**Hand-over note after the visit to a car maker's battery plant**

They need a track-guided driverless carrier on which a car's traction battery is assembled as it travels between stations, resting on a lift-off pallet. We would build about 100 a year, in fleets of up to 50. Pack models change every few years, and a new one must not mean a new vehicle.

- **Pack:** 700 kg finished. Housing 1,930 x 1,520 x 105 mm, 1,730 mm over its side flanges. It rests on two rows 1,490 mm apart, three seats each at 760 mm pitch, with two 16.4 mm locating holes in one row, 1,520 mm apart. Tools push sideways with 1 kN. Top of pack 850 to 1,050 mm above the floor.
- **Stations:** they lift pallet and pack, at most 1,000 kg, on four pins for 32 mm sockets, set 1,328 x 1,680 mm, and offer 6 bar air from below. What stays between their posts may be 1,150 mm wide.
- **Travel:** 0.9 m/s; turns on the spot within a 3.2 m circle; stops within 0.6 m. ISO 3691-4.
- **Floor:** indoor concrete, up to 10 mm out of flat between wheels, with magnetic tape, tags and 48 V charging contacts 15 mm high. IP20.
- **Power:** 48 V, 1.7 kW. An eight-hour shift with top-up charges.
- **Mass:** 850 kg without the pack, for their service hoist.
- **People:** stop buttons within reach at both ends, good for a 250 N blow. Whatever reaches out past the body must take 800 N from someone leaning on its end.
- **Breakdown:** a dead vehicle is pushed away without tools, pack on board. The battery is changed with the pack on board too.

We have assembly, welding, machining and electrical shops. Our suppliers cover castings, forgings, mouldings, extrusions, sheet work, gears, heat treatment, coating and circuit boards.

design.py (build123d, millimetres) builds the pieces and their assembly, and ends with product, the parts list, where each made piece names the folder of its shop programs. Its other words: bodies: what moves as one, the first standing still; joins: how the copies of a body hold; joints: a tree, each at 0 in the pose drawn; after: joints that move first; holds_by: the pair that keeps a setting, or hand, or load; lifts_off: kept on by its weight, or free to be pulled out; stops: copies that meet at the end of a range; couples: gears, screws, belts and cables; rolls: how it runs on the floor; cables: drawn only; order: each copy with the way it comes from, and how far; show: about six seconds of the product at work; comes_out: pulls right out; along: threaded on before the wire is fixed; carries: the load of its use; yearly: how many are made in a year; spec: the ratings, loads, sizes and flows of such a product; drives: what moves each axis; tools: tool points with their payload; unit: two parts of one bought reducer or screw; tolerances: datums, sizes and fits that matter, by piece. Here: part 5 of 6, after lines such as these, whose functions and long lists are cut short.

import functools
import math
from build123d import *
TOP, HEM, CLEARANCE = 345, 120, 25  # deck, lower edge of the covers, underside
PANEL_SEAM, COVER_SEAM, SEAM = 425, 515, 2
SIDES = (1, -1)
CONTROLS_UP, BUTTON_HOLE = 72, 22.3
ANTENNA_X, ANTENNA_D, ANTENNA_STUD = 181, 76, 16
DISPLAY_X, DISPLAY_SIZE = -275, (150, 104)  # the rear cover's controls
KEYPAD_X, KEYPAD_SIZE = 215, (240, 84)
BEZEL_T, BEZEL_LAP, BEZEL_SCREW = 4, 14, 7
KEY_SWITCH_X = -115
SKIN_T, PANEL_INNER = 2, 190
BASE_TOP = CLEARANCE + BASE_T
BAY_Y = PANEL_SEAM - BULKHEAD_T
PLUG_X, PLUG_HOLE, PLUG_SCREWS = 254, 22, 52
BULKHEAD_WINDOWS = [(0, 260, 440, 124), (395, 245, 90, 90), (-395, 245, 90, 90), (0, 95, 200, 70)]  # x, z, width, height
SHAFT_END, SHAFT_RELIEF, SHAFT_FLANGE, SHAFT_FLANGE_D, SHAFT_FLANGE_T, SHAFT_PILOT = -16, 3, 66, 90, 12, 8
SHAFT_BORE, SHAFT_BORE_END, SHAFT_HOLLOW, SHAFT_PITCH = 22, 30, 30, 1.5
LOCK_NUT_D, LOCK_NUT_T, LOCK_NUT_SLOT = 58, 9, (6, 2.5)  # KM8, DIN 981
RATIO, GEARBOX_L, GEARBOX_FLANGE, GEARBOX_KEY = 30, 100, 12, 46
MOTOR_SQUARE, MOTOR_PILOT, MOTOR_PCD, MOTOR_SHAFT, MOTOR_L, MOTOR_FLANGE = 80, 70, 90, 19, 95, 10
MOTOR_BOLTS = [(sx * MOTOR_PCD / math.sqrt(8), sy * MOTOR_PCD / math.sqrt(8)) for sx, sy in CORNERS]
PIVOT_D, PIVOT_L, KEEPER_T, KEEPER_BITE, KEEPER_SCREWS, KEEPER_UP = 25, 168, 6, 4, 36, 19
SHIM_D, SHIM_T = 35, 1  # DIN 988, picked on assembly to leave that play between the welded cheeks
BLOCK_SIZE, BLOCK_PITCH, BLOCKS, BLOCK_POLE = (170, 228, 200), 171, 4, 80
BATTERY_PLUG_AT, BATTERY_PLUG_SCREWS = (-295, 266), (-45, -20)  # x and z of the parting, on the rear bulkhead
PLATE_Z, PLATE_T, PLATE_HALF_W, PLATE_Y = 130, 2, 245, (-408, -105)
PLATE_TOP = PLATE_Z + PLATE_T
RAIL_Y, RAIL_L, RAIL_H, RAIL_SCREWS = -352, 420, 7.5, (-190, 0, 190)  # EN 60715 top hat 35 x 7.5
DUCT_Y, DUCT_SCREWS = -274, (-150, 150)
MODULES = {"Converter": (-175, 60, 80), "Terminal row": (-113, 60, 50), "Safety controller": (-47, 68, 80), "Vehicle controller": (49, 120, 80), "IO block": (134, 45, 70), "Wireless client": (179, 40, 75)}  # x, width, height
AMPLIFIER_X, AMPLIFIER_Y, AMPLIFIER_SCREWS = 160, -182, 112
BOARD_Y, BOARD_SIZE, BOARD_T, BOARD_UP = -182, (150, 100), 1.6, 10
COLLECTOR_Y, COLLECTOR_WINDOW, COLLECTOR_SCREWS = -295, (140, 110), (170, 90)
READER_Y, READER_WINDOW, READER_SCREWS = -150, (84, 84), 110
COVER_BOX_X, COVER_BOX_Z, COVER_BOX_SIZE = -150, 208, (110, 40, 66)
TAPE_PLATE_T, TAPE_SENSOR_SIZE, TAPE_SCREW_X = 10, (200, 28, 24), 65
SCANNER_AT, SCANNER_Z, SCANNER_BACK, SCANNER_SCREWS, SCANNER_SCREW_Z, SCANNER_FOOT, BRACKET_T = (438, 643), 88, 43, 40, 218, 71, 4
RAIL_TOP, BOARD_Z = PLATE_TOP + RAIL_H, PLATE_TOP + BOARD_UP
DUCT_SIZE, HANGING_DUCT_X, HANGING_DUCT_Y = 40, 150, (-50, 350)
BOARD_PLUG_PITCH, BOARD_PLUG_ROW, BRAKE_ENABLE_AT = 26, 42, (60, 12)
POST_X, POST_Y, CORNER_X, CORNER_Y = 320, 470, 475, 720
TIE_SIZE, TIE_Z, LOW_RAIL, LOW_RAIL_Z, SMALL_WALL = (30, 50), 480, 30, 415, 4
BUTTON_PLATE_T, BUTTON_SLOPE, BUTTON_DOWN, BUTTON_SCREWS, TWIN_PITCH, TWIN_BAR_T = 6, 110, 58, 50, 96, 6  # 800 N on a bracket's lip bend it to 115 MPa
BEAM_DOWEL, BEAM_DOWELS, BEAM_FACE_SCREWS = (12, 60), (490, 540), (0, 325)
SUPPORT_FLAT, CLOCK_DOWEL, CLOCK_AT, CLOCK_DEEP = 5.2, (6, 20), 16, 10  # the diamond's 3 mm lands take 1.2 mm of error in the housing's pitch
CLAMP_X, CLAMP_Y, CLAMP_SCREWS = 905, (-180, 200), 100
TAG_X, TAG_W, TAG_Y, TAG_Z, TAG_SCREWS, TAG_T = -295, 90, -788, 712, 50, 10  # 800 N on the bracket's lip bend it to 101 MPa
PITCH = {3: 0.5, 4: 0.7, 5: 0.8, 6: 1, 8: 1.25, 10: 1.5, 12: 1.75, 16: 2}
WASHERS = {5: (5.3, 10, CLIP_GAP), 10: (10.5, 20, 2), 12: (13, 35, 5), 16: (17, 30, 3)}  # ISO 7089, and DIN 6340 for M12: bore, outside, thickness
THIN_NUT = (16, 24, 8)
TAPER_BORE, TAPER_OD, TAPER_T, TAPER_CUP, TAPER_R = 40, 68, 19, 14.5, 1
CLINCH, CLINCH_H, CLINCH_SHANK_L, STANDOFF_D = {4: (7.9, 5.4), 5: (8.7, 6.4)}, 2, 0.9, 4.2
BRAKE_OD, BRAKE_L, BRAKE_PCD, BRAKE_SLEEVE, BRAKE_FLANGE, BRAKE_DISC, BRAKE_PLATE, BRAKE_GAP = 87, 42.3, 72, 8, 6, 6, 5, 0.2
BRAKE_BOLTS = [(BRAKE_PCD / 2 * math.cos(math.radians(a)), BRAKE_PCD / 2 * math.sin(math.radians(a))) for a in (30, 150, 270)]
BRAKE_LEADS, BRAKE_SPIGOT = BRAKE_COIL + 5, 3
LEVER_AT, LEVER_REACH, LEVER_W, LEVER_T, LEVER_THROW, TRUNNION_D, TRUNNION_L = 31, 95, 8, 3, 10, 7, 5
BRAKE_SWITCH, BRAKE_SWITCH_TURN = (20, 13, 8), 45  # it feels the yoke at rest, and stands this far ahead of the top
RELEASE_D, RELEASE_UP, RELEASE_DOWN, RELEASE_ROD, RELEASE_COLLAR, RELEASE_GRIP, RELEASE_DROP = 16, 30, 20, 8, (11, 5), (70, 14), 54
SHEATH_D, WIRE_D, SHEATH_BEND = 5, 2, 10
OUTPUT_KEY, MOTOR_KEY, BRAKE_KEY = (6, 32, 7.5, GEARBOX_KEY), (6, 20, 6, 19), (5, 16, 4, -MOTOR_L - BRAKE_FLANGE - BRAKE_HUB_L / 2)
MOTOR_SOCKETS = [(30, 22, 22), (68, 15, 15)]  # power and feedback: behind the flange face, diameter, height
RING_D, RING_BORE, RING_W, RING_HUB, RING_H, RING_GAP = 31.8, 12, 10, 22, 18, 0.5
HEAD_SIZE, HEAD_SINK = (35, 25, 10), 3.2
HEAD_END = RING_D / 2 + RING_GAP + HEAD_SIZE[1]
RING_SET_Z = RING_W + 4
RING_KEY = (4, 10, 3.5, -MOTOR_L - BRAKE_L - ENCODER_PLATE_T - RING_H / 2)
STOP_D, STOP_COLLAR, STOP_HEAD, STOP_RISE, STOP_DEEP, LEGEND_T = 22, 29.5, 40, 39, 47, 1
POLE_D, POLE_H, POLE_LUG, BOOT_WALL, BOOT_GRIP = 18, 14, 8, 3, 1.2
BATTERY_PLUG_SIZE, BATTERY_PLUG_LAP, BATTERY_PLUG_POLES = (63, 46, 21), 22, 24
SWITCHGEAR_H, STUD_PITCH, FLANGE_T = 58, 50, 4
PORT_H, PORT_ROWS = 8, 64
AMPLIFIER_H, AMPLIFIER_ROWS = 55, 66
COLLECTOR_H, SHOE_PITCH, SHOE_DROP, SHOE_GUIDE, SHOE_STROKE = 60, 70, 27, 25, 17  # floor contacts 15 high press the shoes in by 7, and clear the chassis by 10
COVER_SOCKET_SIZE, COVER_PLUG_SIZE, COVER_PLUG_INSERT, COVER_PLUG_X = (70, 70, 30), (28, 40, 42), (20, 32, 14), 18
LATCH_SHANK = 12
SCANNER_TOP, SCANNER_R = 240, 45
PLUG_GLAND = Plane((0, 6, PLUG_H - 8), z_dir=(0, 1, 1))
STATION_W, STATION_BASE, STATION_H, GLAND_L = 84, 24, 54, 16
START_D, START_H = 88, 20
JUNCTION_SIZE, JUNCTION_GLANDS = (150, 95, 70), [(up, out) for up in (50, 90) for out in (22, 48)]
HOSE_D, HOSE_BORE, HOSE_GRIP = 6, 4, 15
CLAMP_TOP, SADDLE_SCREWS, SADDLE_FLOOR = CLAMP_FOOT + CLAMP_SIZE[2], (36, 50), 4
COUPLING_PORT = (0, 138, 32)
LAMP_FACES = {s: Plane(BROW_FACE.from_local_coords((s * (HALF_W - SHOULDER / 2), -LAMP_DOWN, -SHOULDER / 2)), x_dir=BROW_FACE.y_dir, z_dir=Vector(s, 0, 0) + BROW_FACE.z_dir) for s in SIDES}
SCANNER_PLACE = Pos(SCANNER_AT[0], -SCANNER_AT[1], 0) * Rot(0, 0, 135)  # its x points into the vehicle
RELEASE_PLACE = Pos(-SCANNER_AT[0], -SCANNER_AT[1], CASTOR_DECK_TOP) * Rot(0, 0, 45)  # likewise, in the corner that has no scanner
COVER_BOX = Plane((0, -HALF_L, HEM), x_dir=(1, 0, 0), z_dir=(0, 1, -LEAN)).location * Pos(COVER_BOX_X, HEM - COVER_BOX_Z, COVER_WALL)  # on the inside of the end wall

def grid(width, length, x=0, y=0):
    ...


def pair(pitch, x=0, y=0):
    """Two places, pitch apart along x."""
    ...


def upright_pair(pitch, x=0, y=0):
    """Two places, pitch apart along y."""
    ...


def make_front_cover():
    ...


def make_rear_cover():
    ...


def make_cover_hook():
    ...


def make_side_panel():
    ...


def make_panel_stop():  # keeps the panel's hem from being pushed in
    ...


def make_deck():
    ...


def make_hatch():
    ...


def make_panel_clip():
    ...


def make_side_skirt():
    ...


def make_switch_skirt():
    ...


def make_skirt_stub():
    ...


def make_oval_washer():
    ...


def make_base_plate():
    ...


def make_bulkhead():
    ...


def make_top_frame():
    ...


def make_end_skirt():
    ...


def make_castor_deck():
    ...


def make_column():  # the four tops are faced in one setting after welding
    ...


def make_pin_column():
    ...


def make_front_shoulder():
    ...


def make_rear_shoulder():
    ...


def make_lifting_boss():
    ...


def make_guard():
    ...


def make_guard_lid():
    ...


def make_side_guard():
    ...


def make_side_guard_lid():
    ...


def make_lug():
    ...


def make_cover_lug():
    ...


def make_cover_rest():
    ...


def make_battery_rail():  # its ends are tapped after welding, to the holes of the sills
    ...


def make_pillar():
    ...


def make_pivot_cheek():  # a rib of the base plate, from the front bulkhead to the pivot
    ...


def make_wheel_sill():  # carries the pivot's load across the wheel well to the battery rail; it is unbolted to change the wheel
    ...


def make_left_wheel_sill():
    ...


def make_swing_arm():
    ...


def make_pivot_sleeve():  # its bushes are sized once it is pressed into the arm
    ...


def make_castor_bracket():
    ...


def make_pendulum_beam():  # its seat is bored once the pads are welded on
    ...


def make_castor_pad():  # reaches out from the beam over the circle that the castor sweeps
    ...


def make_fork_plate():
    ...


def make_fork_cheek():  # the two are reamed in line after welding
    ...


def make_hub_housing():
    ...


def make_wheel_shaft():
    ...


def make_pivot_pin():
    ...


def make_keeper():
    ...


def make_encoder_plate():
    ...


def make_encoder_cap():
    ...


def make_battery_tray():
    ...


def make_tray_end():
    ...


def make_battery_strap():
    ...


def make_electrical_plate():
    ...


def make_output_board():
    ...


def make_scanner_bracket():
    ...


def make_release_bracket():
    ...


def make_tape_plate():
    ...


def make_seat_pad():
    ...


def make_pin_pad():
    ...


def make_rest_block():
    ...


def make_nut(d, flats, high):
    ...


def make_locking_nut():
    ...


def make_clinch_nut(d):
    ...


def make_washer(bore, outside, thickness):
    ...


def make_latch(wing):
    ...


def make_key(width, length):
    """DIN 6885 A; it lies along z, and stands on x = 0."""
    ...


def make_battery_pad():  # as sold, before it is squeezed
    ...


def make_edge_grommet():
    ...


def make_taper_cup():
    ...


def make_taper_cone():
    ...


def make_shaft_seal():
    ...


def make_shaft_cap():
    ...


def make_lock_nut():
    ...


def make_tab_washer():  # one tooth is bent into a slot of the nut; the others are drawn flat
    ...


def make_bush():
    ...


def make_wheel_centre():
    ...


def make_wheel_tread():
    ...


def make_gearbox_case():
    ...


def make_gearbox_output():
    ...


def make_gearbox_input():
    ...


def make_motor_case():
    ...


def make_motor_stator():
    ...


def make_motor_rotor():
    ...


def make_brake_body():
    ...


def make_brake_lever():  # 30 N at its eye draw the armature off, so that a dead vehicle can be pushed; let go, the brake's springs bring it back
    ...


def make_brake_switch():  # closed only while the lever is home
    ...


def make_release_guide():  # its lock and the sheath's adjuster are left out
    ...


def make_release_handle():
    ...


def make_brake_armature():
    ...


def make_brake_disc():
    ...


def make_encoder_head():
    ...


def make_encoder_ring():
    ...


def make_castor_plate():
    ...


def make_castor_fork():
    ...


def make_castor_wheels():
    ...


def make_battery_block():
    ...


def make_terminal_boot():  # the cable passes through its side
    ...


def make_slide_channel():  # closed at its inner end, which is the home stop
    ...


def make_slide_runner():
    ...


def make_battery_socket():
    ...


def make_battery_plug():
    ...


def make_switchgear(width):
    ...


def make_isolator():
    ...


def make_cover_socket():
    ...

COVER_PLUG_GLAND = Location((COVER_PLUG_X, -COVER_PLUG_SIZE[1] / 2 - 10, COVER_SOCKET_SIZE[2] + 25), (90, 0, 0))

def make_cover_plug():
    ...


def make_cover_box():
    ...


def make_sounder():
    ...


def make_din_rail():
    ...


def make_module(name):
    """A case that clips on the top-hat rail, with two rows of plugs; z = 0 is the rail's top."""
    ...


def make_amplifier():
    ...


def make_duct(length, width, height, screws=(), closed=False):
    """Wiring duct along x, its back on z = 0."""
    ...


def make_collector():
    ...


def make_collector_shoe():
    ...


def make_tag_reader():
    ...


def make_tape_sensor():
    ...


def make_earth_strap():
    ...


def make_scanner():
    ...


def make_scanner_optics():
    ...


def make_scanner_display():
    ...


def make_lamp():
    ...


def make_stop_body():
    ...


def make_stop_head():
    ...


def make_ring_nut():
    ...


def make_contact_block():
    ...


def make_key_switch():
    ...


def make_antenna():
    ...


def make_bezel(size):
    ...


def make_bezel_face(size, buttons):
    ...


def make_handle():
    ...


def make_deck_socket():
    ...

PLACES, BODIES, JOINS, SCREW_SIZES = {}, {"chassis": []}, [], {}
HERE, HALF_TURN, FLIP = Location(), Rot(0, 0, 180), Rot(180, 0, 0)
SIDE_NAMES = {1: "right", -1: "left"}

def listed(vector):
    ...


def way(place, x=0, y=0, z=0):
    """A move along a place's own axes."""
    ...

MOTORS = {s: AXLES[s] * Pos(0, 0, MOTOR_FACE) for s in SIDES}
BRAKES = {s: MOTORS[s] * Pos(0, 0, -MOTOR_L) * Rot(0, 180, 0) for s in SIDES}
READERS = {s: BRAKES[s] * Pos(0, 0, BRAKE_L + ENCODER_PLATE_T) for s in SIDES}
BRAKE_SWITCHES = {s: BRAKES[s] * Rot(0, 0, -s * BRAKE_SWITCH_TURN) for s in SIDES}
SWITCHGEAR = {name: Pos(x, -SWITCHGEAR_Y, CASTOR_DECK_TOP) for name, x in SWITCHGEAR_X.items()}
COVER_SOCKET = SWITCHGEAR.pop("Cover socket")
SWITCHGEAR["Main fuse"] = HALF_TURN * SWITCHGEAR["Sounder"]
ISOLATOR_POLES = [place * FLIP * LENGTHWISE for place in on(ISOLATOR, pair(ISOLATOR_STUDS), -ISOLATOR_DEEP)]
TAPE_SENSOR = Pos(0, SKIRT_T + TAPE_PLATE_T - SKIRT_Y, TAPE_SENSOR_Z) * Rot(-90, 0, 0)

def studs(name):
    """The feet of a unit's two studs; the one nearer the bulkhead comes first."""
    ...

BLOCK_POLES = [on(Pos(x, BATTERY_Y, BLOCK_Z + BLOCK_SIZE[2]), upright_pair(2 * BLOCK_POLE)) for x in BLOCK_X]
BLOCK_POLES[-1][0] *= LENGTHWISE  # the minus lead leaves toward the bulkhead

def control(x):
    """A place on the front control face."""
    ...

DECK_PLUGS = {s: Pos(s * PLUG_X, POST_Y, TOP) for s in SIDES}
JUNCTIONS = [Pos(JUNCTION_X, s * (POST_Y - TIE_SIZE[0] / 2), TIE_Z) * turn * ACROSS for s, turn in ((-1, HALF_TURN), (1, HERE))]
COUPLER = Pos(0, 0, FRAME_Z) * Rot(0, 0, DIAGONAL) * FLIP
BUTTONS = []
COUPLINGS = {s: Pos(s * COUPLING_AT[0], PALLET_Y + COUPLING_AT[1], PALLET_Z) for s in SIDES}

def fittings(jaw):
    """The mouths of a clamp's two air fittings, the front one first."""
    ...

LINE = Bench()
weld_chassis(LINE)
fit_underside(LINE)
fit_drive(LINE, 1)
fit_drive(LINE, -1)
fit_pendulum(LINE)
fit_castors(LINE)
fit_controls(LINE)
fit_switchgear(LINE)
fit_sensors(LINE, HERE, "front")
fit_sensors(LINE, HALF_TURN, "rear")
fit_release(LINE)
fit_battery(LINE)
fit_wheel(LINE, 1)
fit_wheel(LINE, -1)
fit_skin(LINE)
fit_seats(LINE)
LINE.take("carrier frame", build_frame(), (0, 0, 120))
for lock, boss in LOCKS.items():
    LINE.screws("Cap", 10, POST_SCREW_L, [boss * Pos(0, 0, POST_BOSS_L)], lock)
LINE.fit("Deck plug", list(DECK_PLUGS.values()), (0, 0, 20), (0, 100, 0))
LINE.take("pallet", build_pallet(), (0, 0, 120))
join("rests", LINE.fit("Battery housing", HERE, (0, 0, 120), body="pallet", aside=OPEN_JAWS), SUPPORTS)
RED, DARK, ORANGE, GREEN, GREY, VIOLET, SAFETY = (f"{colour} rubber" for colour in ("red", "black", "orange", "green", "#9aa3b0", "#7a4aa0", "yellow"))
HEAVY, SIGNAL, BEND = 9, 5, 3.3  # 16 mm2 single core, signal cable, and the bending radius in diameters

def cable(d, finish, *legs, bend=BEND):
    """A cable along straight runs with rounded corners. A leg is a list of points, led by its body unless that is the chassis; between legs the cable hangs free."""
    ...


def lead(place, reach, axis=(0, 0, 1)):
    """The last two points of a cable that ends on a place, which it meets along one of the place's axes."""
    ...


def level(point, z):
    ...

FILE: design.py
def port(module, across, front=False):
    """A plug on a module of the rail."""
    x, _, height = MODULES[module]
    return (x + across, RAIL_Y + (-1 if front else 1) * PORT_ROWS / 2, RAIL_TOP + height + PORT_H)


def amplifier_port(s, across, motor=False):
    return (s * (AMPLIFIER_X + across), AMPLIFIER_Y + (1 if motor else -1) * AMPLIFIER_ROWS / 2, PLATE_TOP + AMPLIFIER_H + PORT_H)


BOARD_PLUGS = {name: ((k % 5 - 2) * BOARD_PLUG_PITCH, (-1 if k < 5 else 1) * BOARD_PLUG_ROW) for k, name in enumerate(
    ("supply", "bus", "front left lamp", "front right lamp", "sounder", "left brake", "rear left lamp", "rear right lamp", "charge contactor", "right brake"))}
BOARD_PLUGS |= {f"brake enable {k}": (BRAKE_ENABLE_AT[0], s * BRAKE_ENABLE_AT[1]) for k, s in enumerate(SIDES, 1)}


def board_port(name):
    x, y = BOARD_PLUGS[name]
    return (x, y + BOARD_Y, BOARD_Z + BOARD_T)


def arch(a, b, z):
    return [a, level(a, z), level(b, z), b]


def through_duct(a, b, lane):
    """From a module down into the plate's duct, along it, and up again to an amplifier or the board."""
    y, z, over = DUCT_Y - 9 + 9 * (lane % 3), PLATE_TOP + 12 + 9 * (lane // 3), PLATE_TOP + 88
    return [a, level(a, a[2] + 20), (a[0], y, a[2] + 20), (a[0], y, z), (b[0], y, z), (b[0], y, over), level(b, over), b]

def to_front(start, x, z, *tail):
    """From the plate through the front bulkhead."""
    return [start, level(start, z), (x, -PANEL_SEAM - 30, z), *tail]


def to_rear(start, lane, *tail, end=POST_Y):
    """From the plate through the right hanging duct and the rear bulkhead; a point of the tail without z keeps the lane's."""
    x, z = HANGING_DUCT_X - 12 + 8 * (lane % 4), 296 + 10 * (lane // 4)
    return [start, level(start, z), (x, HANGING_DUCT_Y[0] - 30, z), (x, end, z), *[(*point, z) if len(tuple(point)) == 2 else point for point in tail]]


def lug(stud, side):
    """Where a cable meets a stud inside its boot."""
    return (stud * Pos(side * POLE_D / 2, 0, POLE_LUG)).position


def power_cables():
    def out(stud, side, length=31):
        return [lug(stud, side), lug(stud, side) + way(stud, x=side * length)]

    fuse, precharge, main, charge = (studs(name) for name in ("Main fuse", "Precharge unit", "Main contactor", "Charge contactor"))
    left, exit_y, shoe_y, shoe_z = -HANGING_DUCT_X, HANGING_DUCT_Y[0] - 30, COLLECTOR_Y + COLLECTOR_WINDOW[1] / 2 - 2 + POLE_H, BASE_TOP + 45
    minus, plus, ground, control_feed = port("Terminal row", -24), port("Terminal row", -12), port("Terminal row", 24), port("Terminal row", 5, True)
    links = [(BLOCK_POLES[k][1 - k % 2], BLOCK_POLES[k + 1][1 - k % 2]) for k in range(BLOCKS - 1)]
    first, last = lug(BLOCK_POLES[0][0], -1), lug(BLOCK_POLES[-1][0], 1)
    socket_x, plug_x = BATTERY_PLUG_AT[0] + BATTERY_PLUG_SIZE[0], BATTERY_PLUG_AT[0] - BATTERY_PLUG_SIZE[0] + BATTERY_PLUG_LAP
    plug_y, z, upper = BAY_Y - BATTERY_PLUG_SIZE[2] / 2, first.Z, first.Z + BATTERY_PLUG_POLES
    switch_in, switch_out = (lug(pole, -1) for pole in ISOLATOR_POLES)

    def to_shoe(s):
        return [(s * SHOE_PITCH / 2, exit_y, 260), (s * SHOE_PITCH / 2, exit_y, shoe_z), (s * SHOE_PITCH / 2, shoe_y, shoe_z)]

    def up(stud, side, z=306):
        start, turn = out(stud, side)
        return [start, turn, level(tuple(turn), z)]

    return [
        *[cable(HEAVY, RED, [lug(a, 1), lug(b, -1)]) for a, b in links],
        cable(HEAVY, RED, [first, (-375, first.Y, z), (-375, plug_y, z), (plug_x, plug_y, z)]),
        cable(HEAVY, DARK, [last, (last.X, 382, z), (-200, 382, z), (-260, 375, upper), (-330, 340, upper), (-405, 340, upper), (-405, plug_y, upper), (plug_x, plug_y, upper)]),
        cable(HEAVY, RED, [(socket_x, plug_y, z), (-200, plug_y, z), *out(fuse[0], 1, 43)[::-1]]),
        cable(HEAVY, RED, [*up(fuse[1], -1), (left + 8, 400, 306), (left + 8, -95, 306), (-60, -95, 275), (switch_in.X, -95, 275), level(tuple(switch_in), 275), switch_in]),
        cable(HEAVY, RED, [*up(fuse[1], 1, 315), (left - 8, 400, 315), (left - 8, -300, 315), (-128, -448, 315), *out(charge[0], -1)[::-1]]),
        cable(HEAVY, RED, [switch_out, level(tuple(switch_out), 262), (208, -380, 262), *out(main[0], 1, 127)[::-1]]),
        *[cable(6, RED, [lug(a, 1), lug(b, -1)]) for a, b in zip(precharge, main)],
        cable(6, RED, [*out(precharge[0], -1, 23), level(control_feed, 246), control_feed]),
        cable(HEAVY, RED, [*up(main[1], 1, 315), level(plus, 315), plus]),
        cable(HEAVY, DARK, [(socket_x, plug_y, upper), (left - 8, plug_y, upper), (left - 8, 360, 297), (left - 8, exit_y, 297), level(minus, 297), minus]),
        cable(HEAVY, RED, [*up(charge[1], 1), (SHOE_PITCH / 2, -400, 306), (SHOE_PITCH / 2, -160, 260), *to_shoe(1)]),
        cable(HEAVY, DARK, [ground, level(ground, 260), *to_shoe(-1)]),
        cable(10, DARK, arch(port("Terminal row", 0), amplifier_port(-1, -30), 240)),
        cable(10, DARK, arch(port("Terminal row", 12), amplifier_port(1, -30), 268)),
        cable(6, DARK, arch(port("Terminal row", -5, True), port("Converter", 15, True), 252)),
    ]


def control_cables():
    chain = [("Safety controller", 26, "Vehicle controller", -30), ("Vehicle controller", 34, "IO block", -14), ("IO block", 12, "Wireless client", 3)]
    ducted = [(DARK, port("Converter", 20), board_port("supply")), (VIOLET, port("Vehicle controller", -35), board_port("bus")),
              *[(VIOLET, port("Vehicle controller", -20 + 5 * s), amplifier_port(s, 10)) for s in SIDES], *[(SAFETY, port("Safety controller", 28 * s), amplifier_port(s, 30)) for s in SIDES],
              *[(GREY, port("Converter", 5 * s), amplifier_port(s, -10)) for s in SIDES]]
    source, sink = port("Converter", -10, True), port("Safety controller", -26, True)
    reader, stub = port("Vehicle controller", 0), (0, READER_Y + 48, BASE_TOP + 15)
    return [
        cable(SIGNAL, GREY, [source, level(source, 266), (MODULES["Terminal row"][0], source[1] - 18, 266), level(sink, 266), sink]),
        *[cable(SIGNAL, GREY, arch(port(a, i, True), port(b, k, True), 250)) for a, i, b, k in chain],
        *[cable(SIGNAL, finish, through_duct(a, b, lane)) for lane, (finish, a, b) in zip((7, 3, 8, 5, 1, 0, 2, 4), ducted)],
        *[cable(SIGNAL, SAFETY, arch(port("Safety controller", -6 - 7 * k, True), board_port(f"brake enable {k}"), 250 + 6 * k)) for k in (1, 2)],
        cable(SIGNAL, GREY, [reader, level(reader, 288), (0, -72, 288), (0, -72, stub[2]), stub]),
    ]


def drive_cables(s):
    """Each hangs in a free loop between the chassis and the swing arm."""
    arm, side = f"{SIDE_NAMES[s]} arm", SIDE_NAMES[s]
    power, feedback = (MOTORS[s] * Pos(0, MOTOR_SQUARE / 2 + high, -behind) for behind, _, high in MOTOR_SOCKETS)
    brake, reader = BRAKES[s] * Pos(0, BRAKE_OD / 2 + 4, BRAKE_LEADS), READERS[s] * Pos(0, HEAD_END + 4, HEAD_SIZE[2] / 2)
    switch = BRAKE_SWITCHES[s] * Pos(0, BRAKE_OD / 2 + BRAKE_SWITCH[1], BRAKE_LEADS)
    monitor, interlock = port("Safety controller", 21 * s), port("Safety controller", 19, True) if s > 0 else port("Safety controller", -7)

    def rise(point, z):
        return [point, level(point, z)]

    def under_wire(place):
        """Comes in from the front, below the release cable."""
        x, y, _ = place.position
        return [arm, (x, y - 30, 172), (x, y, 172), place.position]

    return [
        cable(11, ORANGE, rise(amplifier_port(s, 0, True), 205), [arm, *lead(power, 30, (0, 1, 0))]),
        cable(7, GREEN, rise(amplifier_port(s, -34, True), 205), [arm, *lead(feedback, 35, (0, 1, 0))]),
        cable(SIGNAL, DARK, rise(board_port(f"{side} brake"), 170), under_wire(brake)),
        cable(SIGNAL, SAFETY, [monitor, level(monitor, 252), (s * 13, -240, 252), (s * 13, -130, 252)], under_wire(reader)),
        cable(SIGNAL, SAFETY, [interlock, level(interlock, 272), (s * 88, -270, 236), (s * 88, -150, 236)], [arm, *lead(switch, 25, (0, 1, 0))]),
    ]


def release_cables():
    """The Bowden cable's sheath, which hangs free across the left lever's travel, and its wire; the ferrules and the wire's nipple are left out."""
    def eye(s, side):
        return (BRAKES[s] * Pos(0, LEVER_REACH, LEVER_AT + side * LEVER_W / 2)).position

    guide, seat, (x, z, *_) = (RELEASE_PLACE * Pos(0, 0, RELEASE_UP)).position, eye(-1, -1), BULKHEAD_WINDOWS[2]
    run = [guide, level(tuple(guide), z + 20), (x, -PANEL_SEAM + 30, z + 20), (-230, -300, z + 20), (-230, -260, z + 20)]
    end = ["left brake lever", seat + Vector(-185, -55, 60), seat + Vector(-185, 0, 60), seat + Vector(-82, 0, 50), seat + Vector(-22, 0, 0), seat]
    return [
        cable(SHEATH_D, "black plastic", run, end, bend=SHEATH_BEND),
        cable(WIRE_D, "steel", ["release handle", guide - Vector(0, 0, 6), guide - Vector(0, 0, 4)], run, end, ["right brake lever", eye(1, 1), eye(1, -1)], bend=SHEATH_BEND * SHEATH_D / WIRE_D),
    ]


def lamp_lead(s):
    return [(s * 260, -560, 285), (s * 400, -545, 300), *lead(LAMP_FACES[s].location * Pos(0, 0, -14), -25)]


def contact_lead(x):
    return lead(control(x) * Pos(0, 19, -35), 45, (0, 1, 0))


def bezel_lead(x, size):
    return lead(control(x) * Pos(0, size[1] / 2 - BEZEL_LAP - 1, -24), 28, (0, 1, 0))


def cover_loom(end, leads):
    """From the cover's plug by a loop with 650 mm of slack to its box, and from there to each unit; leads are (finish, last points)."""
    width, _, depth = COVER_BOX_SIZE
    gland, inlet = (COVER_SOCKET * COVER_PLUG_GLAND).position, (COVER_BOX * Pos(width / 2, 0, depth - 15)).position
    runs = [(12, GREY, [gland, (gland.X, -560, gland.Z), (180, -560, inlet.Z), (180, inlet.Y, inlet.Z), inlet])]
    for k, (finish, tail) in enumerate(leads):
        turn, outlet = lead(COVER_BOX * Pos(16 * k - 40, 0, depth), 43)
        runs.append((SIGNAL, finish, [outlet, turn, level(tuple(turn), 250 + 4 * k), *tail]))
    return [cable(d, finish, [(end * Pos(point)).position for point in points]) for d, finish, points in runs]


def end_cables():
    bay = 545

    def scanner(end):
        return lead(end * SCANNER_PLACE * Pos(20, 0, SCANNER_TOP + 10), 24)

    def tape(end):
        turn, stub = lead(end * TAPE_SENSOR * Pos(-88, 0, TAPE_SENSOR_SIZE[2] + 10), 17)
        return [level(tuple(turn), 270), turn, stub]

    def coil(start, name, z):
        return arch(start, tuple((SWITCHGEAR[name] * Pos(0, 0, SWITCHGEAR_H + 5)).position), z)

    def socket(s):
        return [(s * PLUG_X, POST_Y), (s * PLUG_X, POST_Y, TOP - 13)]

    def pin(end, k):
        """A terminal of an end cover's socket."""
        return tuple((end * COVER_SOCKET * Pos(-12 - 14 * (k // 4), 24 - 16 * (k % 4), COVER_SOCKET_SIZE[2])).position)

    front = [(SAFETY, port("Safety controller", 0, True)), (DARK, port("Wireless client", 12, True)), *[(DARK, board_port(f"front {SIDE_NAMES[s]} lamp")) for s in SIDES]]
    rear = [(SAFETY, port("Safety controller", 7), 1), (SAFETY, port("Safety controller", 14), 7), (GREY, port("Converter", -20), 0), (GREY, port("Vehicle controller", 10), 10), (GREY, port("IO block", 10), 2),
            (DARK, board_port("rear right lamp"), 8), (DARK, board_port("rear left lamp"), 5)]
    horn = tuple((SWITCHGEAR["Sounder"] * Pos(0, 30.5, 45)).position)
    return [
        cable(6, SAFETY, to_front(port("Safety controller", 12, True), 170, 274, (200, -bay, 274), (400, -bay, 274), *scanner(HERE))),
        cable(SIGNAL, GREY, to_front(port("Vehicle controller", -10, True), -50, 270, *tape(HERE))),
        *[cable(SIGNAL, finish, arch(start, pin(HERE, k), 274 + 6 * k)) for k, (finish, start) in enumerate(front)],
        cable(SIGNAL, DARK, arch(board_port("sounder"), horn, 304)),
        cable(SIGNAL, SAFETY, coil(port("Safety controller", 6, True), "Main contactor", 284)),
        cable(SIGNAL, GREY, coil(port("IO block", 0, True), "Precharge unit", 290)),
        cable(SIGNAL, DARK, coil(board_port("charge contactor"), "Charge contactor", 284)),
        *cover_loom(HERE, [(DARK, lamp_lead(-1)), (DARK, lamp_lead(1)), (SAFETY, contact_lead(0)), (DARK, [(100, -580, 240), *lead(control(ANTENNA_X) * Pos(0, 0, -18), -30)])]),
        cable(7, GREY, to_rear(port("Safety controller", -14), 4, *socket(-1))),
        cable(7, GREY, to_rear(port("IO block", 16), 3, *socket(1))),
        cable(6, SAFETY, to_rear(port("Safety controller", 0), 6, (100, bay + 10), (-400, bay + 10), *scanner(HALF_TURN))),
        cable(SIGNAL, GREY, to_rear(port("Vehicle controller", 20), 11, *tape(HALF_TURN))),
        *[cable(SIGNAL, finish, to_rear(start, lane, pin(HALF_TURN, k)[:2], pin(HALF_TURN, k), end=PANEL_SEAM)) for k, (finish, start, lane) in enumerate(rear)],
        *cover_loom(HALF_TURN, [(GREY, bezel_lead(DISPLAY_X, DISPLAY_SIZE)), (DARK, lamp_lead(-1)), (DARK, lamp_lead(1)), (SAFETY, contact_lead(KEY_SWITCH_X)), (SAFETY, contact_lead(0)), (GREY, [(100, -560, 270), *bezel_lead(KEYPAD_X, KEYPAD_SIZE)])]),
    ]


def frame_cables():
    frame, reach = "carrier frame", JUNCTION_SIZE[0] / 2 + 4

    def gland(box, toward, k, length=55):
        """Gland k of the front or rear junction box, on its side toward +x or -x."""
        s = toward * (1 if box else -1)
        return lead(JUNCTIONS[box] * Pos(s * reach, *JUNCTION_GLANDS[k]), length, (s, 0, 0))

    def stop(k):
        return lead(BUTTONS[k] * Pos(-20, STATION_W / 2 + GLAND_L, STATION_BASE / 2), 30, (0, 1, 0))[::-1]

    def start(k):
        return lead(BUTTONS[k] * Pos(-10, 6 - START_D / 2 - GLAND_L, 7), 24, (0, -1, 0))[::-1]

    def plug(s):
        return lead(DECK_PLUGS[s] * PLUG_GLAND.location * Pos(0, 0, 28), 10)[::-1]

    shelf = LOW_RAIL_Z + LOW_RAIL / 2 + SKIN_T + 5
    return [
        cable(8, GREY, plug(-1), [frame, (-140, 560, 440), (-90, 540, 500), (-70, 505, 532), *gland(1, 1, 0)]),
        cable(8, GREY, plug(1), [frame, (140, 560, 440), (90, 540, 500), (50, 500, 532), *gland(1, 1, 1, 140)]),
        cable(8, GREY, [frame, *gland(1, -1, 1, 40)[::-1], (-340, 330, shelf), (-340, -330, shelf), *gland(0, -1, 1, 40)]),
        cable(7, GREY, [frame, *stop(0), (-130, -790, 572), (-10, -620, 535), *gland(0, 1, 0, 130)]),
        cable(6, DARK, [frame, *start(1), (215, -760, 560), (120, -620, 518), (40, -500, 530), *gland(0, 1, 1, 170)]),
        cable(6, DARK, [frame, *lead(COUPLER * Pos(-22, 0, 20), 50, (-1, 0, 0))[::-1], *gland(0, 1, 3)]),
        cable(7, GREY, [frame, *stop(2), (175, 1200, 612), (255, 1000, 615), (262, 740, 612), (130, 590, 550), *gland(1, 1, 2, 90)]),
        cable(6, DARK, [frame, *start(3), (410, 1200, 608), (300, 1000, 615), (275, 740, 612), (170, 590, 540), *gland(1, 1, 3, 160)]),
    ]


def air_hoses(s):
    """From a wing's coupling through its rear clamp to the front one, whose far fitting is plugged."""
    (_, end), (onward, inlet) = ([(mouth * Pos(0, 0, -HOSE_GRIP)).position for mouth in fittings(f"{which} {SIDE_NAMES[s]} clamp")] for which in ("front", "rear"))
    turn, outlet = lead(COUPLINGS[s] * Pos(COUPLING_PORT) * Pos(-s * 12, 0), 28, (-s, 0, 0))
    runs = ([outlet, turn, (turn.X, CLAMP_Y[1] + 280, inlet.Z), (inlet.X, CLAMP_Y[1] + 180, inlet.Z), inlet], [onward, end])
    return [cable(HOSE_D, "blue rubber", ["pallet", *run]) for run in runs]


CABLES = [*power_cables(), *control_cables(), *drive_cables(1), *drive_cables(-1), *end_cables(), *frame_cables(), *air_hoses(1), *air_hoses(-1), *release_cables()]


# ---------------------------------------------------------------- pieces

YELLOW, BLACK, ZINC, BARE = "#f0bc0c paint", "black paint", "zinc steel", "aluminium"
S235, S355, SHEET, AL_PLATE, AL_SHEET = "mild steel S235", "structural steel S355", "steel DC01", "aluminium 6061-T6", "aluminium 5052-H32"


def made(material, finish, *names):
    return {name: {"folder": name.lower().replace(" ", "_"), "material": material, "finish": finish} for name in names}


def thread(d, start, end, male=False, pitch=None):
    return {"male": male, "d": d, "pitch": pitch or PITCH[d], "from": listed(start), "to": listed(end)}


def tapped(d, points, z0, z1):
    return [thread(d, (x, y, z0), (x, y, z1)) for x, y in points]


def stud(d, length, pitch=None):
    return [thread(d, (0, 0, 0), (0, 0, -length), True, pitch)]


def bought(what, *parts):
    """A bought unit; each of its parts is (piece, material, finish, grams), and its threads if it has any."""
    return {name: {"bought": what, "material": material, "finish": finish, "grams": grams, **({"threads": threads[0]} if threads else {})} for name, material, finish, grams, *threads in parts}


STANDARDS = {"Cap": "ISO4762", "Button": "ISO7380", "Set": "ISO4026"}
RING_NUT_THREAD = [thread(STOP_D, (0, 0, 0), (0, 0, 6), pitch=1.5)]
PIECES = {
    **made(S235, YELLOW, "Base plate", "Bulkhead", "Top frame", "End skirt", "Castor deck", "Column", "Pin column", "Front shoulder", "Rear shoulder", "Lifting boss", "Guard", "Guard lid", "Side guard", "Side guard lid"),
    **made(S235, YELLOW, "Lug", "Cover lug", "Cover rest", "Pillar", "Pivot cheek", "Battery rail", "Skirt stub", "Side skirt", "Switch skirt"),
    **made(S235, YELLOW, "Foot plate", "Locating foot", "Rest foot", "Post boss", "Post cap", "Gusset", "Corner plate", "Pin plate", "End bar", "Arm stay"),
    **made(S355, YELLOW, "Post", "Low rail", "Tie bar", "Long diagonal", "Half diagonal", "Side rail", "Corner post"),
    **made("ABS", YELLOW, "Front cover", "Rear cover"),
    **made("ABS", "grey plastic", "Cover hook"),
    **made(SHEET, YELLOW, "Side panel", "Deck", "Hatch"),
    **made(SHEET, BLACK, "Shelf"),
    **made(S235, ZINC, "Panel clip", "Panel stop", "Oval washer", "Keeper", "Encoder plate", "Scanner bracket", "Battery tray", "Tray end", "Battery strap", "Release bracket", "Twin bar"),
    **made(S355, ZINC, "Castor bracket", "Wheel sill", "Left wheel sill"),
    **made(S355, BLACK, "Pendulum beam", "Castor pad", "Fork plate", "Fork cheek"),
    **made("galvanised steel DX51D", ZINC, "Electrical plate"),
    **made(S355, "blackened steel", "Swing arm"),
    **made("steel C45", "blackened steel", "Hub housing", "Pivot sleeve"),
    **made("alloy steel 42CrMo4", "steel", "Wheel shaft", "Pivot pin"),
    **made("steel C45", ZINC, "Support pin", "Support diamond", "Support rest", "Station socket", "Anchor stud"),
    **made("case-hardening steel 16MnCr5", "ground steel", "Seat pad", "Pin pad", "Rest block", "Round pin", "Diamond pin"),
    **made("PA12", "black plastic", "Encoder cap"),
    **made("FR4", "green", "Output board"),
    **made(AL_SHEET, BARE, "Tape plate", "Button bracket", "Start bracket", "Twin bracket", "Tag bracket", "Tag guard"),
    **made("aluminium 6063-T6", BARE, "Short arm", "Long arm"),
    **made(AL_PLATE, BARE, "Pallet plate", "Front beam", "Cross beam", "Pallet rib", "Pallet fence", "Nose bar"),
    **made(S235, "blackened steel", "Docking shoe"),
    **{name: {"bought": f"{STANDARDS[head]} M{d}x{length}", "finish": ZINC} for name, (head, d, length) in SCREW_SIZES.items()},
    "Locking nut M4": {"bought": "ISO10511 M4"},
    "Thin nut M16": {"bought": "ISO4035 M16"},
    "Washer M5": {"bought": "ISO7089 M5"},
    "Washer M10": {"bought": "ISO7089 M10"},
    "Washer M16": {"bought": "ISO7089 M16"},
    **bought("heavy hardened washer DIN 6340 M12, 13 x 35 x 5", ("Washer M12", "steel C45", "blackened steel", 32)),
    "Clinch nut M4": {"bought": "CLINCH M4"},
    "Clinch nut M5": {"bought": "CLINCH M5"},
    "Beam dowel": {"bought": "ISO2338 {}x{}".format(*BEAM_DOWEL)},
    "Clock dowel": {"bought": "ISO2338 {}x{}".format(*CLOCK_DOWEL)},
    "Standoff": {"bought": f"STANDOFF M3x{PLATE_T + BOARD_UP}"},
    **bought("captive wing screw M8 x 12, head 30", ("Wing latch", "steel", "black plastic", 25, stud(8, LATCH_SHANK))),
    **bought("captive slotted panel screw M8 x 12, head 30", ("Panel latch", "steel", "black plastic", 28, stud(8, LATCH_SHANK))),
    **bought("self-adhesive cellular rubber strip 40 x 8, 680 long", ("Battery pad", "foam", "black rubber", 33)),
    **bought("rubber edge grommet strip for 10 mm plate, 1090 long", ("Edge grommet", "rubber EPDM", "black rubber", 65)),
    **{name: entry for piece, (width, length, _, _) in (("Output key", OUTPUT_KEY), ("Motor key", MOTOR_KEY), ("Brake key", BRAKE_KEY), ("Ring key", RING_KEY))
       for name, entry in bought(f"shaft key {width} x {width} x {length} to DIN 6885 A", (piece, "steel C45", "steel", round(width**2 * length / 135))).items()},
    **bought("taper roller bearing 32008, 40 x 68 x 19", ("Bearing cup", "bearing steel 100Cr6", "ground steel", 89), ("Bearing cone", "bearing steel 100Cr6", "ground steel", 181)),
    **bought("rotary shaft seal 50 x 72 x 8, type A, nbr", ("Shaft seal", "rubber NBR", "black rubber", 28)),
    **bought("rubber-covered sealing end cap 30 x 8, nbr", ("Shaft cap", "rubber NBR", "black rubber", 8)),
    **bought("shim ring 25 x 35 x 1, steel, DIN 988", ("Pivot shim", "steel", "steel", 4)),
    **bought("slotted nut KM8, M40 x 1.5, DIN 981", ("Lock nut", "steel", "steel", 85, [thread(TAPER_BORE, (0, 0, 0), (0, 0, LOCK_NUT_T), pitch=SHAFT_PITCH)])),
    **bought("tab washer MB8, DIN 5406", ("Tab washer", "steel", "steel", 12)),
    **bought("flanged sintered bronze bush 25 x 32 x 32, oil-filled", ("Pivot bush", "sintered bronze", "bronze", 77)),
    **bought("drive wheel 200 x 70, polyurethane 93 Shore A on steel, 1000 kg", ("Wheel centre", "steel", "grey paint", 3600), ("Wheel tread", "polyurethane", "#b5651d plastic", 700)),
    **bought("two-stage planetary gearbox 30:1, size 90, with mounting flange, 110 N m rated, 175 N m peak",
             ("Gearbox case", "steel", "black paint", 3000, tapped(6, MOTOR_BOLTS, -GEARBOX_L, 16 - GEARBOX_L)), ("Gearbox output", "steel", "steel", 1300), ("Gearbox input", "steel", "steel", 340)),
    **bought("brushless servo motor 48 V 750 W, 2.4 N m at 3000 rpm, 19 A, flange 80, with rear shaft and resolver, IP65",
             ("Motor case", "aluminium", "black paint", 900, tapped(4, BRAKE_BOLTS, -MOTOR_L, 12 - MOTOR_L)), ("Motor stator", "electrical steel and copper", "copper", 1200), ("Motor rotor", "steel and magnets", "steel", 800)),
    **bought("spring-applied brake with flange, socket, self-returning hand release and its monitoring switch, 3 N m, 24 V 20 W, bore 14",
             ("Brake body", S235, ZINC, 1150), ("Brake armature", S235, "steel", 200), ("Brake lever", S235, ZINC, 80), ("Brake switch", "PBT", "black plastic", 10), ("Brake disc", "steel hub, aluminium disc with linings", "black", 80)),
    **bought("Bowden pull control with turn-to-lock T-handle, M16 guide, 2 mm wire in a lined 5 mm sheath with adjuster, 500 N",
             ("Release guide", "steel", ZINC, 60, [thread(RELEASE_D, (0, 0, 0), (0, 0, RELEASE_UP), True)]), ("Release handle", "steel", "red plastic", 60)),
    **bought("magnetic ring encoder with reader, 24 V, 12800 steps, bore 12 with keyway",
             ("Encoder ring", "stainless steel", "steel", 65, [thread(3, (0, RING_HUB / 2, RING_SET_Z), (0, RING_BORE / 2, RING_SET_Z))]), ("Encoder head", "zinc", "black plastic", 30)),
    **bought("heavy twin-wheel swivel castor 100, plate 135 x 110, ball bearings, 600 kg",
             ("Castor plate", "steel", ZINC, 1500), ("Castor fork", "steel", ZINC, 1800), ("Castor wheels", "polyurethane on cast iron", "#b5651d plastic", 1800)),
    **bought("lead gel battery block 12 V 60 Ah", ("Battery block", "lead in polypropylene", "grey plastic", 20500)),
    **bought("push-on rubber boot for an 18 mm terminal", ("Terminal boot", "rubber EPDM", "black rubber", 5)),
    **bought("heavy telescopic slide 71 x 19 x 800, full extension, lock-in and lock-out, with disconnect, 160 kg a pair", ("Slide channel", "steel", ZINC, 1500), ("Slide runner", "steel", ZINC, 2500)),
    **bought("two-pole battery connector 120 A, keyed for 48 V", ("Battery socket", "PC", "blue plastic", 70), ("Battery plug", "PC", "blue plastic", 70)),
    **bought("fuse holder with 80 A fuse, 80 V DC", ("Main fuse", "PA6", "black plastic", 250)),
    **bought("battery isolator switch 48 V 150 A, panel mounting", ("Isolator", "PA6", "red plastic", 380)),
    **bought("DC contactor 48 V 125 A, coil 24 V 7 W, with mirror contact", ("Main contactor", "PA6", "black plastic", 600)),
    **bought("DC contactor 48 V 80 A, coil 24 V 7 W", ("Charge contactor", "PA6", "black plastic", 450)),
    **bought("precharge relay with resistor 22 ohm 50 W, 48 V, coil 24 V 2 W", ("Precharge unit", "PA6", "grey plastic", 250)),
    **bought("keyed, latching rectangular connector in a die-cast terminal box, 24 poles and one coaxial, 24 V 5 A", ("Cover socket", "aluminium", "grey paint", 240), ("Cover plug", "aluminium", "grey paint", 100)),
    **bought("ABS terminal box 110 x 40 x 66, 24 V", ("Cover box", "ABS", "grey plastic", 140)),
    **bought("sounder 24 V 2 W, 95 dB", ("Sounder", "ABS", "black plastic", 150)),
    **bought("charging collector, two sprung shoes, 48 V 60 A", ("Collector", "PA6", "black plastic", 1100), ("Collector shoe", "copper graphite", "copper", 450)),
    **bought("RFID floor tag reader 24 V 2 W", ("Tag reader", "PBT", "black plastic", 350)),
    **bought("magnetic tape guide sensor 200 mm, 24 V 2 W", ("Tape sensor", "aluminium", "black paint", 300)),
    **bought("conductive rubber earthing strap 24 x 2", ("Earth strap", "rubber", "black rubber", 10)),
    **bought("top-hat rail EN 60715, 35 x 7.5", ("Top-hat rail", "steel", ZINC, 150)),
    **bought("DC converter 48 V to 24 V 240 W, with remote on and off, for top-hat rail", ("Converter", "PC", "grey plastic", 700)),
    **bought("fused terminal row 48 V 80 A, for top-hat rail", ("Terminal row", "PA6", "grey plastic", 350)),
    **bought("safety controller with drive monitor, 24 V 6 W, for top-hat rail", ("Safety controller", "PC", "yellow plastic", 500)),
    **bought("vehicle controller 24 V 15 W, for top-hat rail", ("Vehicle controller", "PC", "dark grey plastic", 800)),
    **bought("fieldbus I/O block 24 V 3 W, for top-hat rail", ("IO block", "PC", "grey plastic", 200)),
    **bought("wireless LAN client 24 V 5 W, for top-hat rail", ("Wireless client", "PC", "blue plastic", 300)),
    **bought("servo amplifier 48 V, 20 A rated, 45 A peak, 24 V logic supply, with safe torque off", ("Servo amplifier", "aluminium", "black paint", 750)),
    **bought("slotted wiring duct 40 x 40", ("Plate duct", "PVC", "grey plastic", 120)),
    **bought("self-adhesive wiring duct 40 x 40, with lid", ("Hanging duct", "PVC", "grey plastic", 180)),
    **bought("safety laser scanner 270 degrees, 24 V 7 W",
             ("Scanner", "aluminium", "#f0bc0c paint", 1050, [thread(5, (SCANNER_BACK, y, SCANNER_SCREW_Z), (SCANNER_BACK - 10, y, SCANNER_SCREW_Z)) for y, _ in pair(SCANNER_SCREWS)]),
             ("Scanner optics", "PC", "black plastic", 130), ("Scanner display", "PC", "black plastic", 10)),
    **bought("amber LED marker lamp 24 V 2 W, 100 x 40", ("Corner lamp", "PC", "#ff8c00 plastic", 60)),
    **bought("mushroom emergency stop switch for a 22 mm hole, 40 mm head, 2 NC", ("Stop button body", "PA6", "black plastic", 14, stud(STOP_D, 13, 1.5)), ("Stop button head", "PA6", "red plastic", 14),
             ("Stop button nut", "PA6", "grey plastic", 4, RING_NUT_THREAD), ("Stop button contacts", "PA6", "grey plastic", 28)),
    **bought("legend disc 60 mm for a stop button", ("Legend disc", "PC", "#f5e000 plastic", 3)),
    **bought("key selector switch 22 mm, three positions, 3 NO, 24 V", ("Key switch", "zinc", "chrome", 45, stud(STOP_D, 13, 1.5)), ("Key switch nut", "PA6", "grey plastic", 4, RING_NUT_THREAD), ("Key switch contacts", "PA6", "grey plastic", 28)),
    **bought("dome antenna 2.4 and 5 GHz, stud M16", ("Antenna", "ASA", "black plastic", 140, stud(ANTENNA_STUD, 18))),
    **bought("display module 4.3 inch, 24 V 4 W", ("Display", "PC", "dark grey plastic", 300), ("Display face", "PC", "#8a959b plastic", 40)),
    **bought("keypad unit with six push buttons, 24 V", ("Keypad", "aluminium", BARE, 350), ("Keypad face", "PA6", "black plastic", 120)),
    **bought("snap-in recessed handle 112 x 96", ("Handle", "PA6", "black plastic", 90)),
    **bought("rectangular connector 12 pole, 24 V 10 A", ("Deck socket", "zinc", "grey paint", 90), ("Deck plug", "zinc", "grey paint", 110)),
    **bought("emergency stop station with guard collar, 40 mm head, 2 NC", ("Station base", "PC", "black plastic", 130, tapped(4, upright_pair(BUTTON_SCREWS), 0, 10)), ("Station lid", "PC", "#f5d800 plastic", 120), ("Station head", "PA6", "red plastic", 14)),
    **bought("illuminated touch button 24 V 1 W, 88 mm", ("Start button", "PC", "#6fd3a4 plastic", 110, tapped(4, upright_pair(BUTTON_SCREWS), 0, 10)), ("Start ring", "PC", "#a8ecec plastic", 15)),
    **bought("junction box 150 x 95 x 70 with terminals and eight glands", ("Junction box", "PC", "black plastic", 450)),
    **bought("optical data coupler 24 V 2 W", ("Data coupler", "PC", "black plastic", 250)),
    **bought("headed drill bush DIN 172 A 30 x 42 x 25, hardened", ("Front bush", "tool steel", "ground steel", 130)),
    **bought("headed drill bush DIN 172 A 26 x 35 x 20, hardened", ("Rear bush", "tool steel", "ground steel", 90)),
    **bought("sliding side clamp for a pallet, closed by springs, opened by 6 bar air, 25 mm stroke, 1.5 kN",
             ("Clamp foot", "aluminium", BARE, 1600, tapped(8, upright_pair(CLAMP_SCREWS), 0, 20)), ("Clamp body", "aluminium", "#3fb57d paint", 1900, tapped(6, grid(*SADDLE_SCREWS), CLAMP_TOP, CLAMP_TOP - 15)), ("Clamp saddle", "PA6", "#1c2b26 plastic", 200)),
    **bought("docking air coupling with guide bushes, 6 bar, for a 6 mm hose", ("Air coupling", "aluminium", BARE, 800)),
    **bought("blanking plug for a 6 mm push-in fitting, 10 bar", ("Blanking plug", "PBT", "blue plastic", 1)),
    **bought("passive RFID data tag", ("Data tag", "PBT", "black plastic", 150, tapped(5, pair(TAG_SCREWS), 0, 12))),
    **bought("cable trunking 40 x 22", ("Trunking", "PVC", "black plastic", 190)),
    "Battery housing": {"bought": "aluminium housing of a car battery, the workpiece", "material": "aluminium", "finish": "#dfe2e6 paint", "grams": 90000, "prop": True},
}
PIECES["Wheel shaft"]["threads"] = [thread(TAPER_BORE, (0, 0, SHAFT_END), (0, 0, -SHAFT_RELIEF), True, SHAFT_PITCH)]

if __name__ == "__main__":
    assembly = Compound(children=[
        *[place * make_base_plate() for place in PLACES["Base plate"]],  # Base plate
        *[place * make_pillar() for place in PLACES["Pillar"]],  # Pillar
        *[place * make_pivot_cheek() for place in PLACES["Pivot cheek"]],  # Pivot cheek
        *[place * make_lug() for place in PLACES["Lug"]],  # Lug
        *[place * make_wheel_sill() for place in PLACES["Wheel sill"]],  # Wheel sill
        *[place * make_left_wheel_sill() for place in PLACES["Left wheel sill"]],  # Left wheel sill
        *[place * make_battery_rail() for place in PLACES["Battery rail"]],  # Battery rail
        *[place * make_skirt_stub() for place in PLACES["Skirt stub"]],  # Skirt stub
        *[place * make_bulkhead() for place in PLACES["Bulkhead"]],  # Bulkhead
        *[place * make_top_frame() for place in PLACES["Top frame"]],  # Top frame
        *[place * make_end_skirt() for place in PLACES["End skirt"]],  # End skirt
        *[place * make_castor_deck() for place in PLACES["Castor deck"]],  # Castor deck
        *[place * make_column() for place in PLACES["Column"]],  # Column
        *[place * make_pin_column() for place in PLACES["Pin column"]],  # Pin column
        *[place * make_cover_rest() for place in PLACES["Cover rest"]],  # Cover rest
        *[place * make_front_shoulder() for place in PLACES["Front shoulder"]],  # Front shoulder
        *[place * make_lifting_boss() for place in PLACES["Lifting boss"]],  # Lifting boss
        *[place * make_cover_lug() for place in PLACES["Cover lug"]],  # Cover lug
        *[place * make_guard_lid() for place in PLACES["Guard lid"]],  # Guard lid
        *[place * make_guard() for place in PLACES["Guard"]],  # Guard
        *[place * make_rear_shoulder() for place in PLACES["Rear shoulder"]],  # Rear shoulder
        *[place * make_side_guard_lid() for place in PLACES["Side guard lid"]],  # Side guard lid
        *[place * make_side_guard() for place in PLACES["Side guard"]],  # Side guard
        *[place * make_pendulum_beam() for place in PLACES["Pendulum beam"]],  # Pendulum beam
        *[place * make_castor_pad() for place in PLACES["Castor pad"]],  # Castor pad

        *[place * make_fork_plate() for place in PLACES["Fork plate"]],  # Fork plate
        *[place * make_fork_cheek() for place in PLACES["Fork cheek"]],  # Fork cheek
        *[place * make_castor_plate() for place in PLACES["Castor plate"]],  # Castor plate
        *[place * make_castor_fork() for place in PLACES["Castor fork"]],  # Castor fork
        *[place * make_castor_wheels() for place in PLACES["Castor wheels"]],  # Castor wheels
        *[place * make_earth_strap() for place in PLACES["Earth strap"]],  # Earth strap
        *[place * make_collector() for place in PLACES["Collector"]],  # Collector
        *[place * make_collector_shoe() for place in PLACES["Collector shoe"]],  # Collector shoe
        *[place * make_tag_reader() for place in PLACES["Tag reader"]],  # Tag reader
        *[place * make_hub_housing() for place in PLACES["Hub housing"]],  # Hub housing
        *[place * make_taper_cup() for place in PLACES["Bearing cup"]],  # Bearing cup
        *[place * make_taper_cone() for place in PLACES["Bearing cone"]],  # Bearing cone
        *[place * make_shaft_seal() for place in PLACES["Shaft seal"]],  # Shaft seal
        *[place * make_wheel_shaft() for place in PLACES["Wheel shaft"]],  # Wheel shaft
        *[place * make_shaft_cap() for place in PLACES["Shaft cap"]],  # Shaft cap
        *[place * make_tab_washer() for place in PLACES["Tab washer"]],  # Tab washer
        *[place * make_lock_nut() for place in PLACES["Lock nut"]],  # Lock nut
        *[place * make_gearbox_case() for place in PLACES["Gearbox case"]],  # Gearbox case
        *[place * make_gearbox_output() for place in PLACES["Gearbox output"]],  # Gearbox output
        *[place * make_gearbox_input() for place in PLACES["Gearbox input"]],  # Gearbox input
        *[place * make_key(*OUTPUT_KEY[:2]) for place in PLACES["Output key"]],  # Output key
        *[place * make_motor_case() for place in PLACES["Motor case"]],  # Motor case
        *[place * make_motor_stator() for place in PLACES["Motor stator"]],  # Motor stator
        *[place * make_motor_rotor() for place in PLACES["Motor rotor"]],  # Motor rotor
        *[place * make_key(*MOTOR_KEY[:2]) for place in PLACES["Motor key"]],  # Motor key
        *[place * make_swing_arm() for place in PLACES["Swing arm"]],  # Swing arm
        *[place * make_pivot_sleeve() for place in PLACES["Pivot sleeve"]],  # Pivot sleeve
        *[place * make_bush() for place in PLACES["Pivot bush"]],  # Pivot bush
        *[place * make_key(*BRAKE_KEY[:2]) for place in PLACES["Brake key"]],  # Brake key
        *[place * make_brake_body() for place in PLACES["Brake body"]],  # Brake body
        *[place * make_brake_armature() for place in PLACES["Brake armature"]],  # Brake armature
        *[place * make_brake_lever() for place in PLACES["Brake lever"]],  # Brake lever
        *[place * make_brake_switch() for place in PLACES["Brake switch"]],  # Brake switch
        *[place * make_brake_disc() for place in PLACES["Brake disc"]],  # Brake disc
        *[place * make_encoder_plate() for place in PLACES["Encoder plate"]],  # Encoder plate
        *[place * make_key(*RING_KEY[:2]) for place in PLACES["Ring key"]],  # Ring key
        *[place * make_encoder_ring() for place in PLACES["Encoder ring"]],  # Encoder ring
        *[place * make_encoder_head() for place in PLACES["Encoder head"]],  # Encoder head
        *[place * make_encoder_cap() for place in PLACES["Encoder cap"]],  # Encoder cap
        *[place * make_wheel_centre() for place in PLACES["Wheel centre"]],  # Wheel centre
        *[place * make_wheel_tread() for place in PLACES["Wheel tread"]],  # Wheel tread
        *[place * make_washer(PIVOT_D, SHIM_D, SHIM_T) for place in PLACES["Pivot shim"]],  # Pivot shim
        *[place * make_pivot_pin() for place in PLACES["Pivot pin"]],  # Pivot pin
        *[place * make_keeper() for place in PLACES["Keeper"]],  # Keeper
        *[place * make_castor_bracket() for place in PLACES["Castor bracket"]],  # Castor bracket
        *[place * make_electrical_plate() for place in PLACES["Electrical plate"]],  # Electrical plate
        *[place * make_clinch_nut(4) for place in PLACES["Clinch nut M4"]],  # Clinch nut M4
        *[place * make_washer(3, STANDOFF_D, PLATE_T + BOARD_UP) for place in PLACES["Standoff"]],  # Standoff
        *[place * make_din_rail() for place in PLACES["Top-hat rail"]],  # Top-hat rail
        *[place * make_module("Converter") for place in PLACES["Converter"]],  # Converter
        *[place * make_module("Terminal row") for place in PLACES["Terminal row"]],  # Terminal row
        *[place * make_module("Safety controller") for place in PLACES["Safety controller"]],  # Safety controller
        *[place * make_module("Vehicle controller") for place in PLACES["Vehicle controller"]],  # Vehicle controller
        *[place * make_module("IO block") for place in PLACES["IO block"]],  # IO block
        *[place * make_module("Wireless client") for place in PLACES["Wireless client"]],  # Wireless client
        *[place * make_duct(RAIL_L - 20, DUCT_SIZE, DUCT_SIZE, DUCT_SCREWS) for place in PLACES["Plate duct"]],  # Plate duct
        *[place * make_amplifier() for place in PLACES["Servo amplifier"]],  # Servo amplifier
        *[place * make_output_board() for place in PLACES["Output board"]],  # Output board
        *[place * make_duct(HANGING_DUCT_Y[1] - HANGING_DUCT_Y[0], DUCT_SIZE, DUCT_SIZE, closed=True) for place in PLACES["Hanging duct"]],  # Hanging duct
        *[place * make_edge_grommet() for place in PLACES["Edge grommet"]],  # Edge grommet
        *[place * make_battery_socket() for place in PLACES["Battery socket"]],  # Battery socket
        *[place * make_battery_plug() for place in PLACES["Battery plug"]],  # Battery plug
        *[place * make_switchgear(60) for place in PLACES["Main fuse"]],  # Main fuse
        *[place * make_isolator() for place in PLACES["Isolator"]],  # Isolator
        *[place * make_switchgear(70) for place in PLACES["Precharge unit"]],  # Precharge unit
        *[place * make_switchgear(80) for place in PLACES["Main contactor"]],  # Main contactor
        *[place * make_switchgear(70) for place in PLACES["Charge contactor"]],  # Charge contactor
        *[place * make_sounder() for place in PLACES["Sounder"]],  # Sounder
        *[place * make_terminal_boot() for place in PLACES["Terminal boot"]],  # Terminal boot
        *[place * make_cover_socket() for place in PLACES["Cover socket"]],  # Cover socket
        *[place * make_cover_plug() for place in PLACES["Cover plug"]],  # Cover plug
        *[place * make_tape_plate() for place in PLACES["Tape plate"]],  # Tape plate
        *[place * make_tape_sensor() for place in PLACES["Tape sensor"]],  # Tape sensor
        *[place * make_oval_washer() for place in PLACES["Oval washer"]],  # Oval washer
        *[place * make_scanner() for place in PLACES["Scanner"]],  # Scanner
        *[place * make_scanner_optics() for place in PLACES["Scanner optics"]],  # Scanner optics
        *[place * make_scanner_display() for place in PLACES["Scanner display"]],  # Scanner display
        *[place * make_scanner_bracket() for place in PLACES["Scanner bracket"]],  # Scanner bracket
        *[place * make_release_bracket() for place in PLACES["Release bracket"]],  # Release bracket
        *[place * make_release_guide() for place in PLACES["Release guide"]],  # Release guide
        *[place * make_release_handle() for place in PLACES["Release handle"]],  # Release handle
        *[place * make_battery_tray() for place in PLACES["Battery tray"]],  # Battery tray
        *[place * make_tray_end() for place in PLACES["Tray end"]],  # Tray end
        *[place * make_clinch_nut(5) for place in PLACES["Clinch nut M5"]],  # Clinch nut M5
        *[place * make_slide_channel() for place in PLACES["Slide channel"]],  # Slide channel
        *[place * make_slide_runner() for place in PLACES["Slide runner"]],  # Slide runner
        *[place * make_battery_block() for place in PLACES["Battery block"]],  # Battery block
        *[place * make_battery_strap() for place in PLACES["Battery strap"]],  # Battery strap
        *[place * make_battery_pad() for place in PLACES["Battery pad"]],  # Battery pad
        *[place * make_deck() for place in PLACES["Deck"]],  # Deck
        *[place * make_hatch() for place in PLACES["Hatch"]],  # Hatch
        *[place * make_washer(*WASHERS[5]) for place in PLACES["Washer M5"]],  # Washer M5
        *[place * make_panel_clip() for place in PLACES["Panel clip"]],  # Panel clip
        *[place * make_side_skirt() for place in PLACES["Side skirt"]],  # Side skirt
        *[place * make_switch_skirt() for place in PLACES["Switch skirt"]],  # Switch skirt
        *[place * make_side_panel() for place in PLACES["Side panel"]],  # Side panel
        *[place * make_panel_stop() for place in PLACES["Panel stop"]],  # Panel stop
        *[place * make_handle() for place in PLACES["Handle"]],  # Handle
        *[place * make_latch(wing=False) for place in PLACES["Panel latch"]],  # Panel latch
        *[place * make_deck_socket() for place in PLACES["Deck socket"]],  # Deck socket
        *[place * make_front_cover() for place in PLACES["Front cover"]],  # Front cover
        *[place * make_cover_hook() for place in PLACES["Cover hook"]],  # Cover hook
        *[place * make_cover_box() for place in PLACES["Cover box"]],  # Cover box
        *[place * make_lamp() for place in PLACES["Corner lamp"]],  # Corner lamp
        *[place * make_locking_nut() for place in PLACES["Locking nut M4"]],  # Locking nut M4
        *[place * make_washer(BUTTON_HOLE, 60, LEGEND_T) for place in PLACES["Legend disc"]],  # Legend disc
        *[place * make_stop_body() for place in PLACES["Stop button body"]],  # Stop button body
        *[place * make_stop_head() for place in PLACES["Stop button head"]],  # Stop button head
        *[place * make_ring_nut() for place in PLACES["Stop button nut"]],  # Stop button nut
        *[place * make_contact_block() for place in PLACES["Stop button contacts"]],  # Stop button contacts
        *[place * make_antenna() for place in PLACES["Antenna"]],  # Antenna
        *[place * make_nut(*THIN_NUT) for place in PLACES["Thin nut M16"]],  # Thin nut M16
        *[place * make_washer(*WASHERS[16]) for place in PLACES["Washer M16"]],  # Washer M16
        *[place * make_latch(wing=True) for place in PLACES["Wing latch"]],  # Wing latch
        *[place * make_rear_cover() for place in PLACES["Rear cover"]],  # Rear cover
        *[place * make_key_switch() for place in PLACES["Key switch"]],  # Key switch
        *[place * make_ring_nut() for place in PLACES["Key switch nut"]],  # Key switch nut
        *[place * make_contact_block() for place in PLACES["Key switch contacts"]],  # Key switch contacts
        *[place * make_bezel(DISPLAY_SIZE) for place in PLACES["Display"]],  # Display
        *[place * make_bezel_face(DISPLAY_SIZE, 0) for place in PLACES["Display face"]],  # Display face
        *[place * make_bezel(KEYPAD_SIZE) for place in PLACES["Keypad"]],  # Keypad
        *[place * make_bezel_face(KEYPAD_SIZE, 6) for place in PLACES["Keypad face"]],  # Keypad face
        *[place * make_seat_pad() for place in PLACES["Seat pad"]],  # Seat pad
        *[place * make_pin_pad() for place in PLACES["Pin pad"]],  # Pin pad
        *[place * make_rest_block() for place in PLACES["Rest block"]],  # Rest block
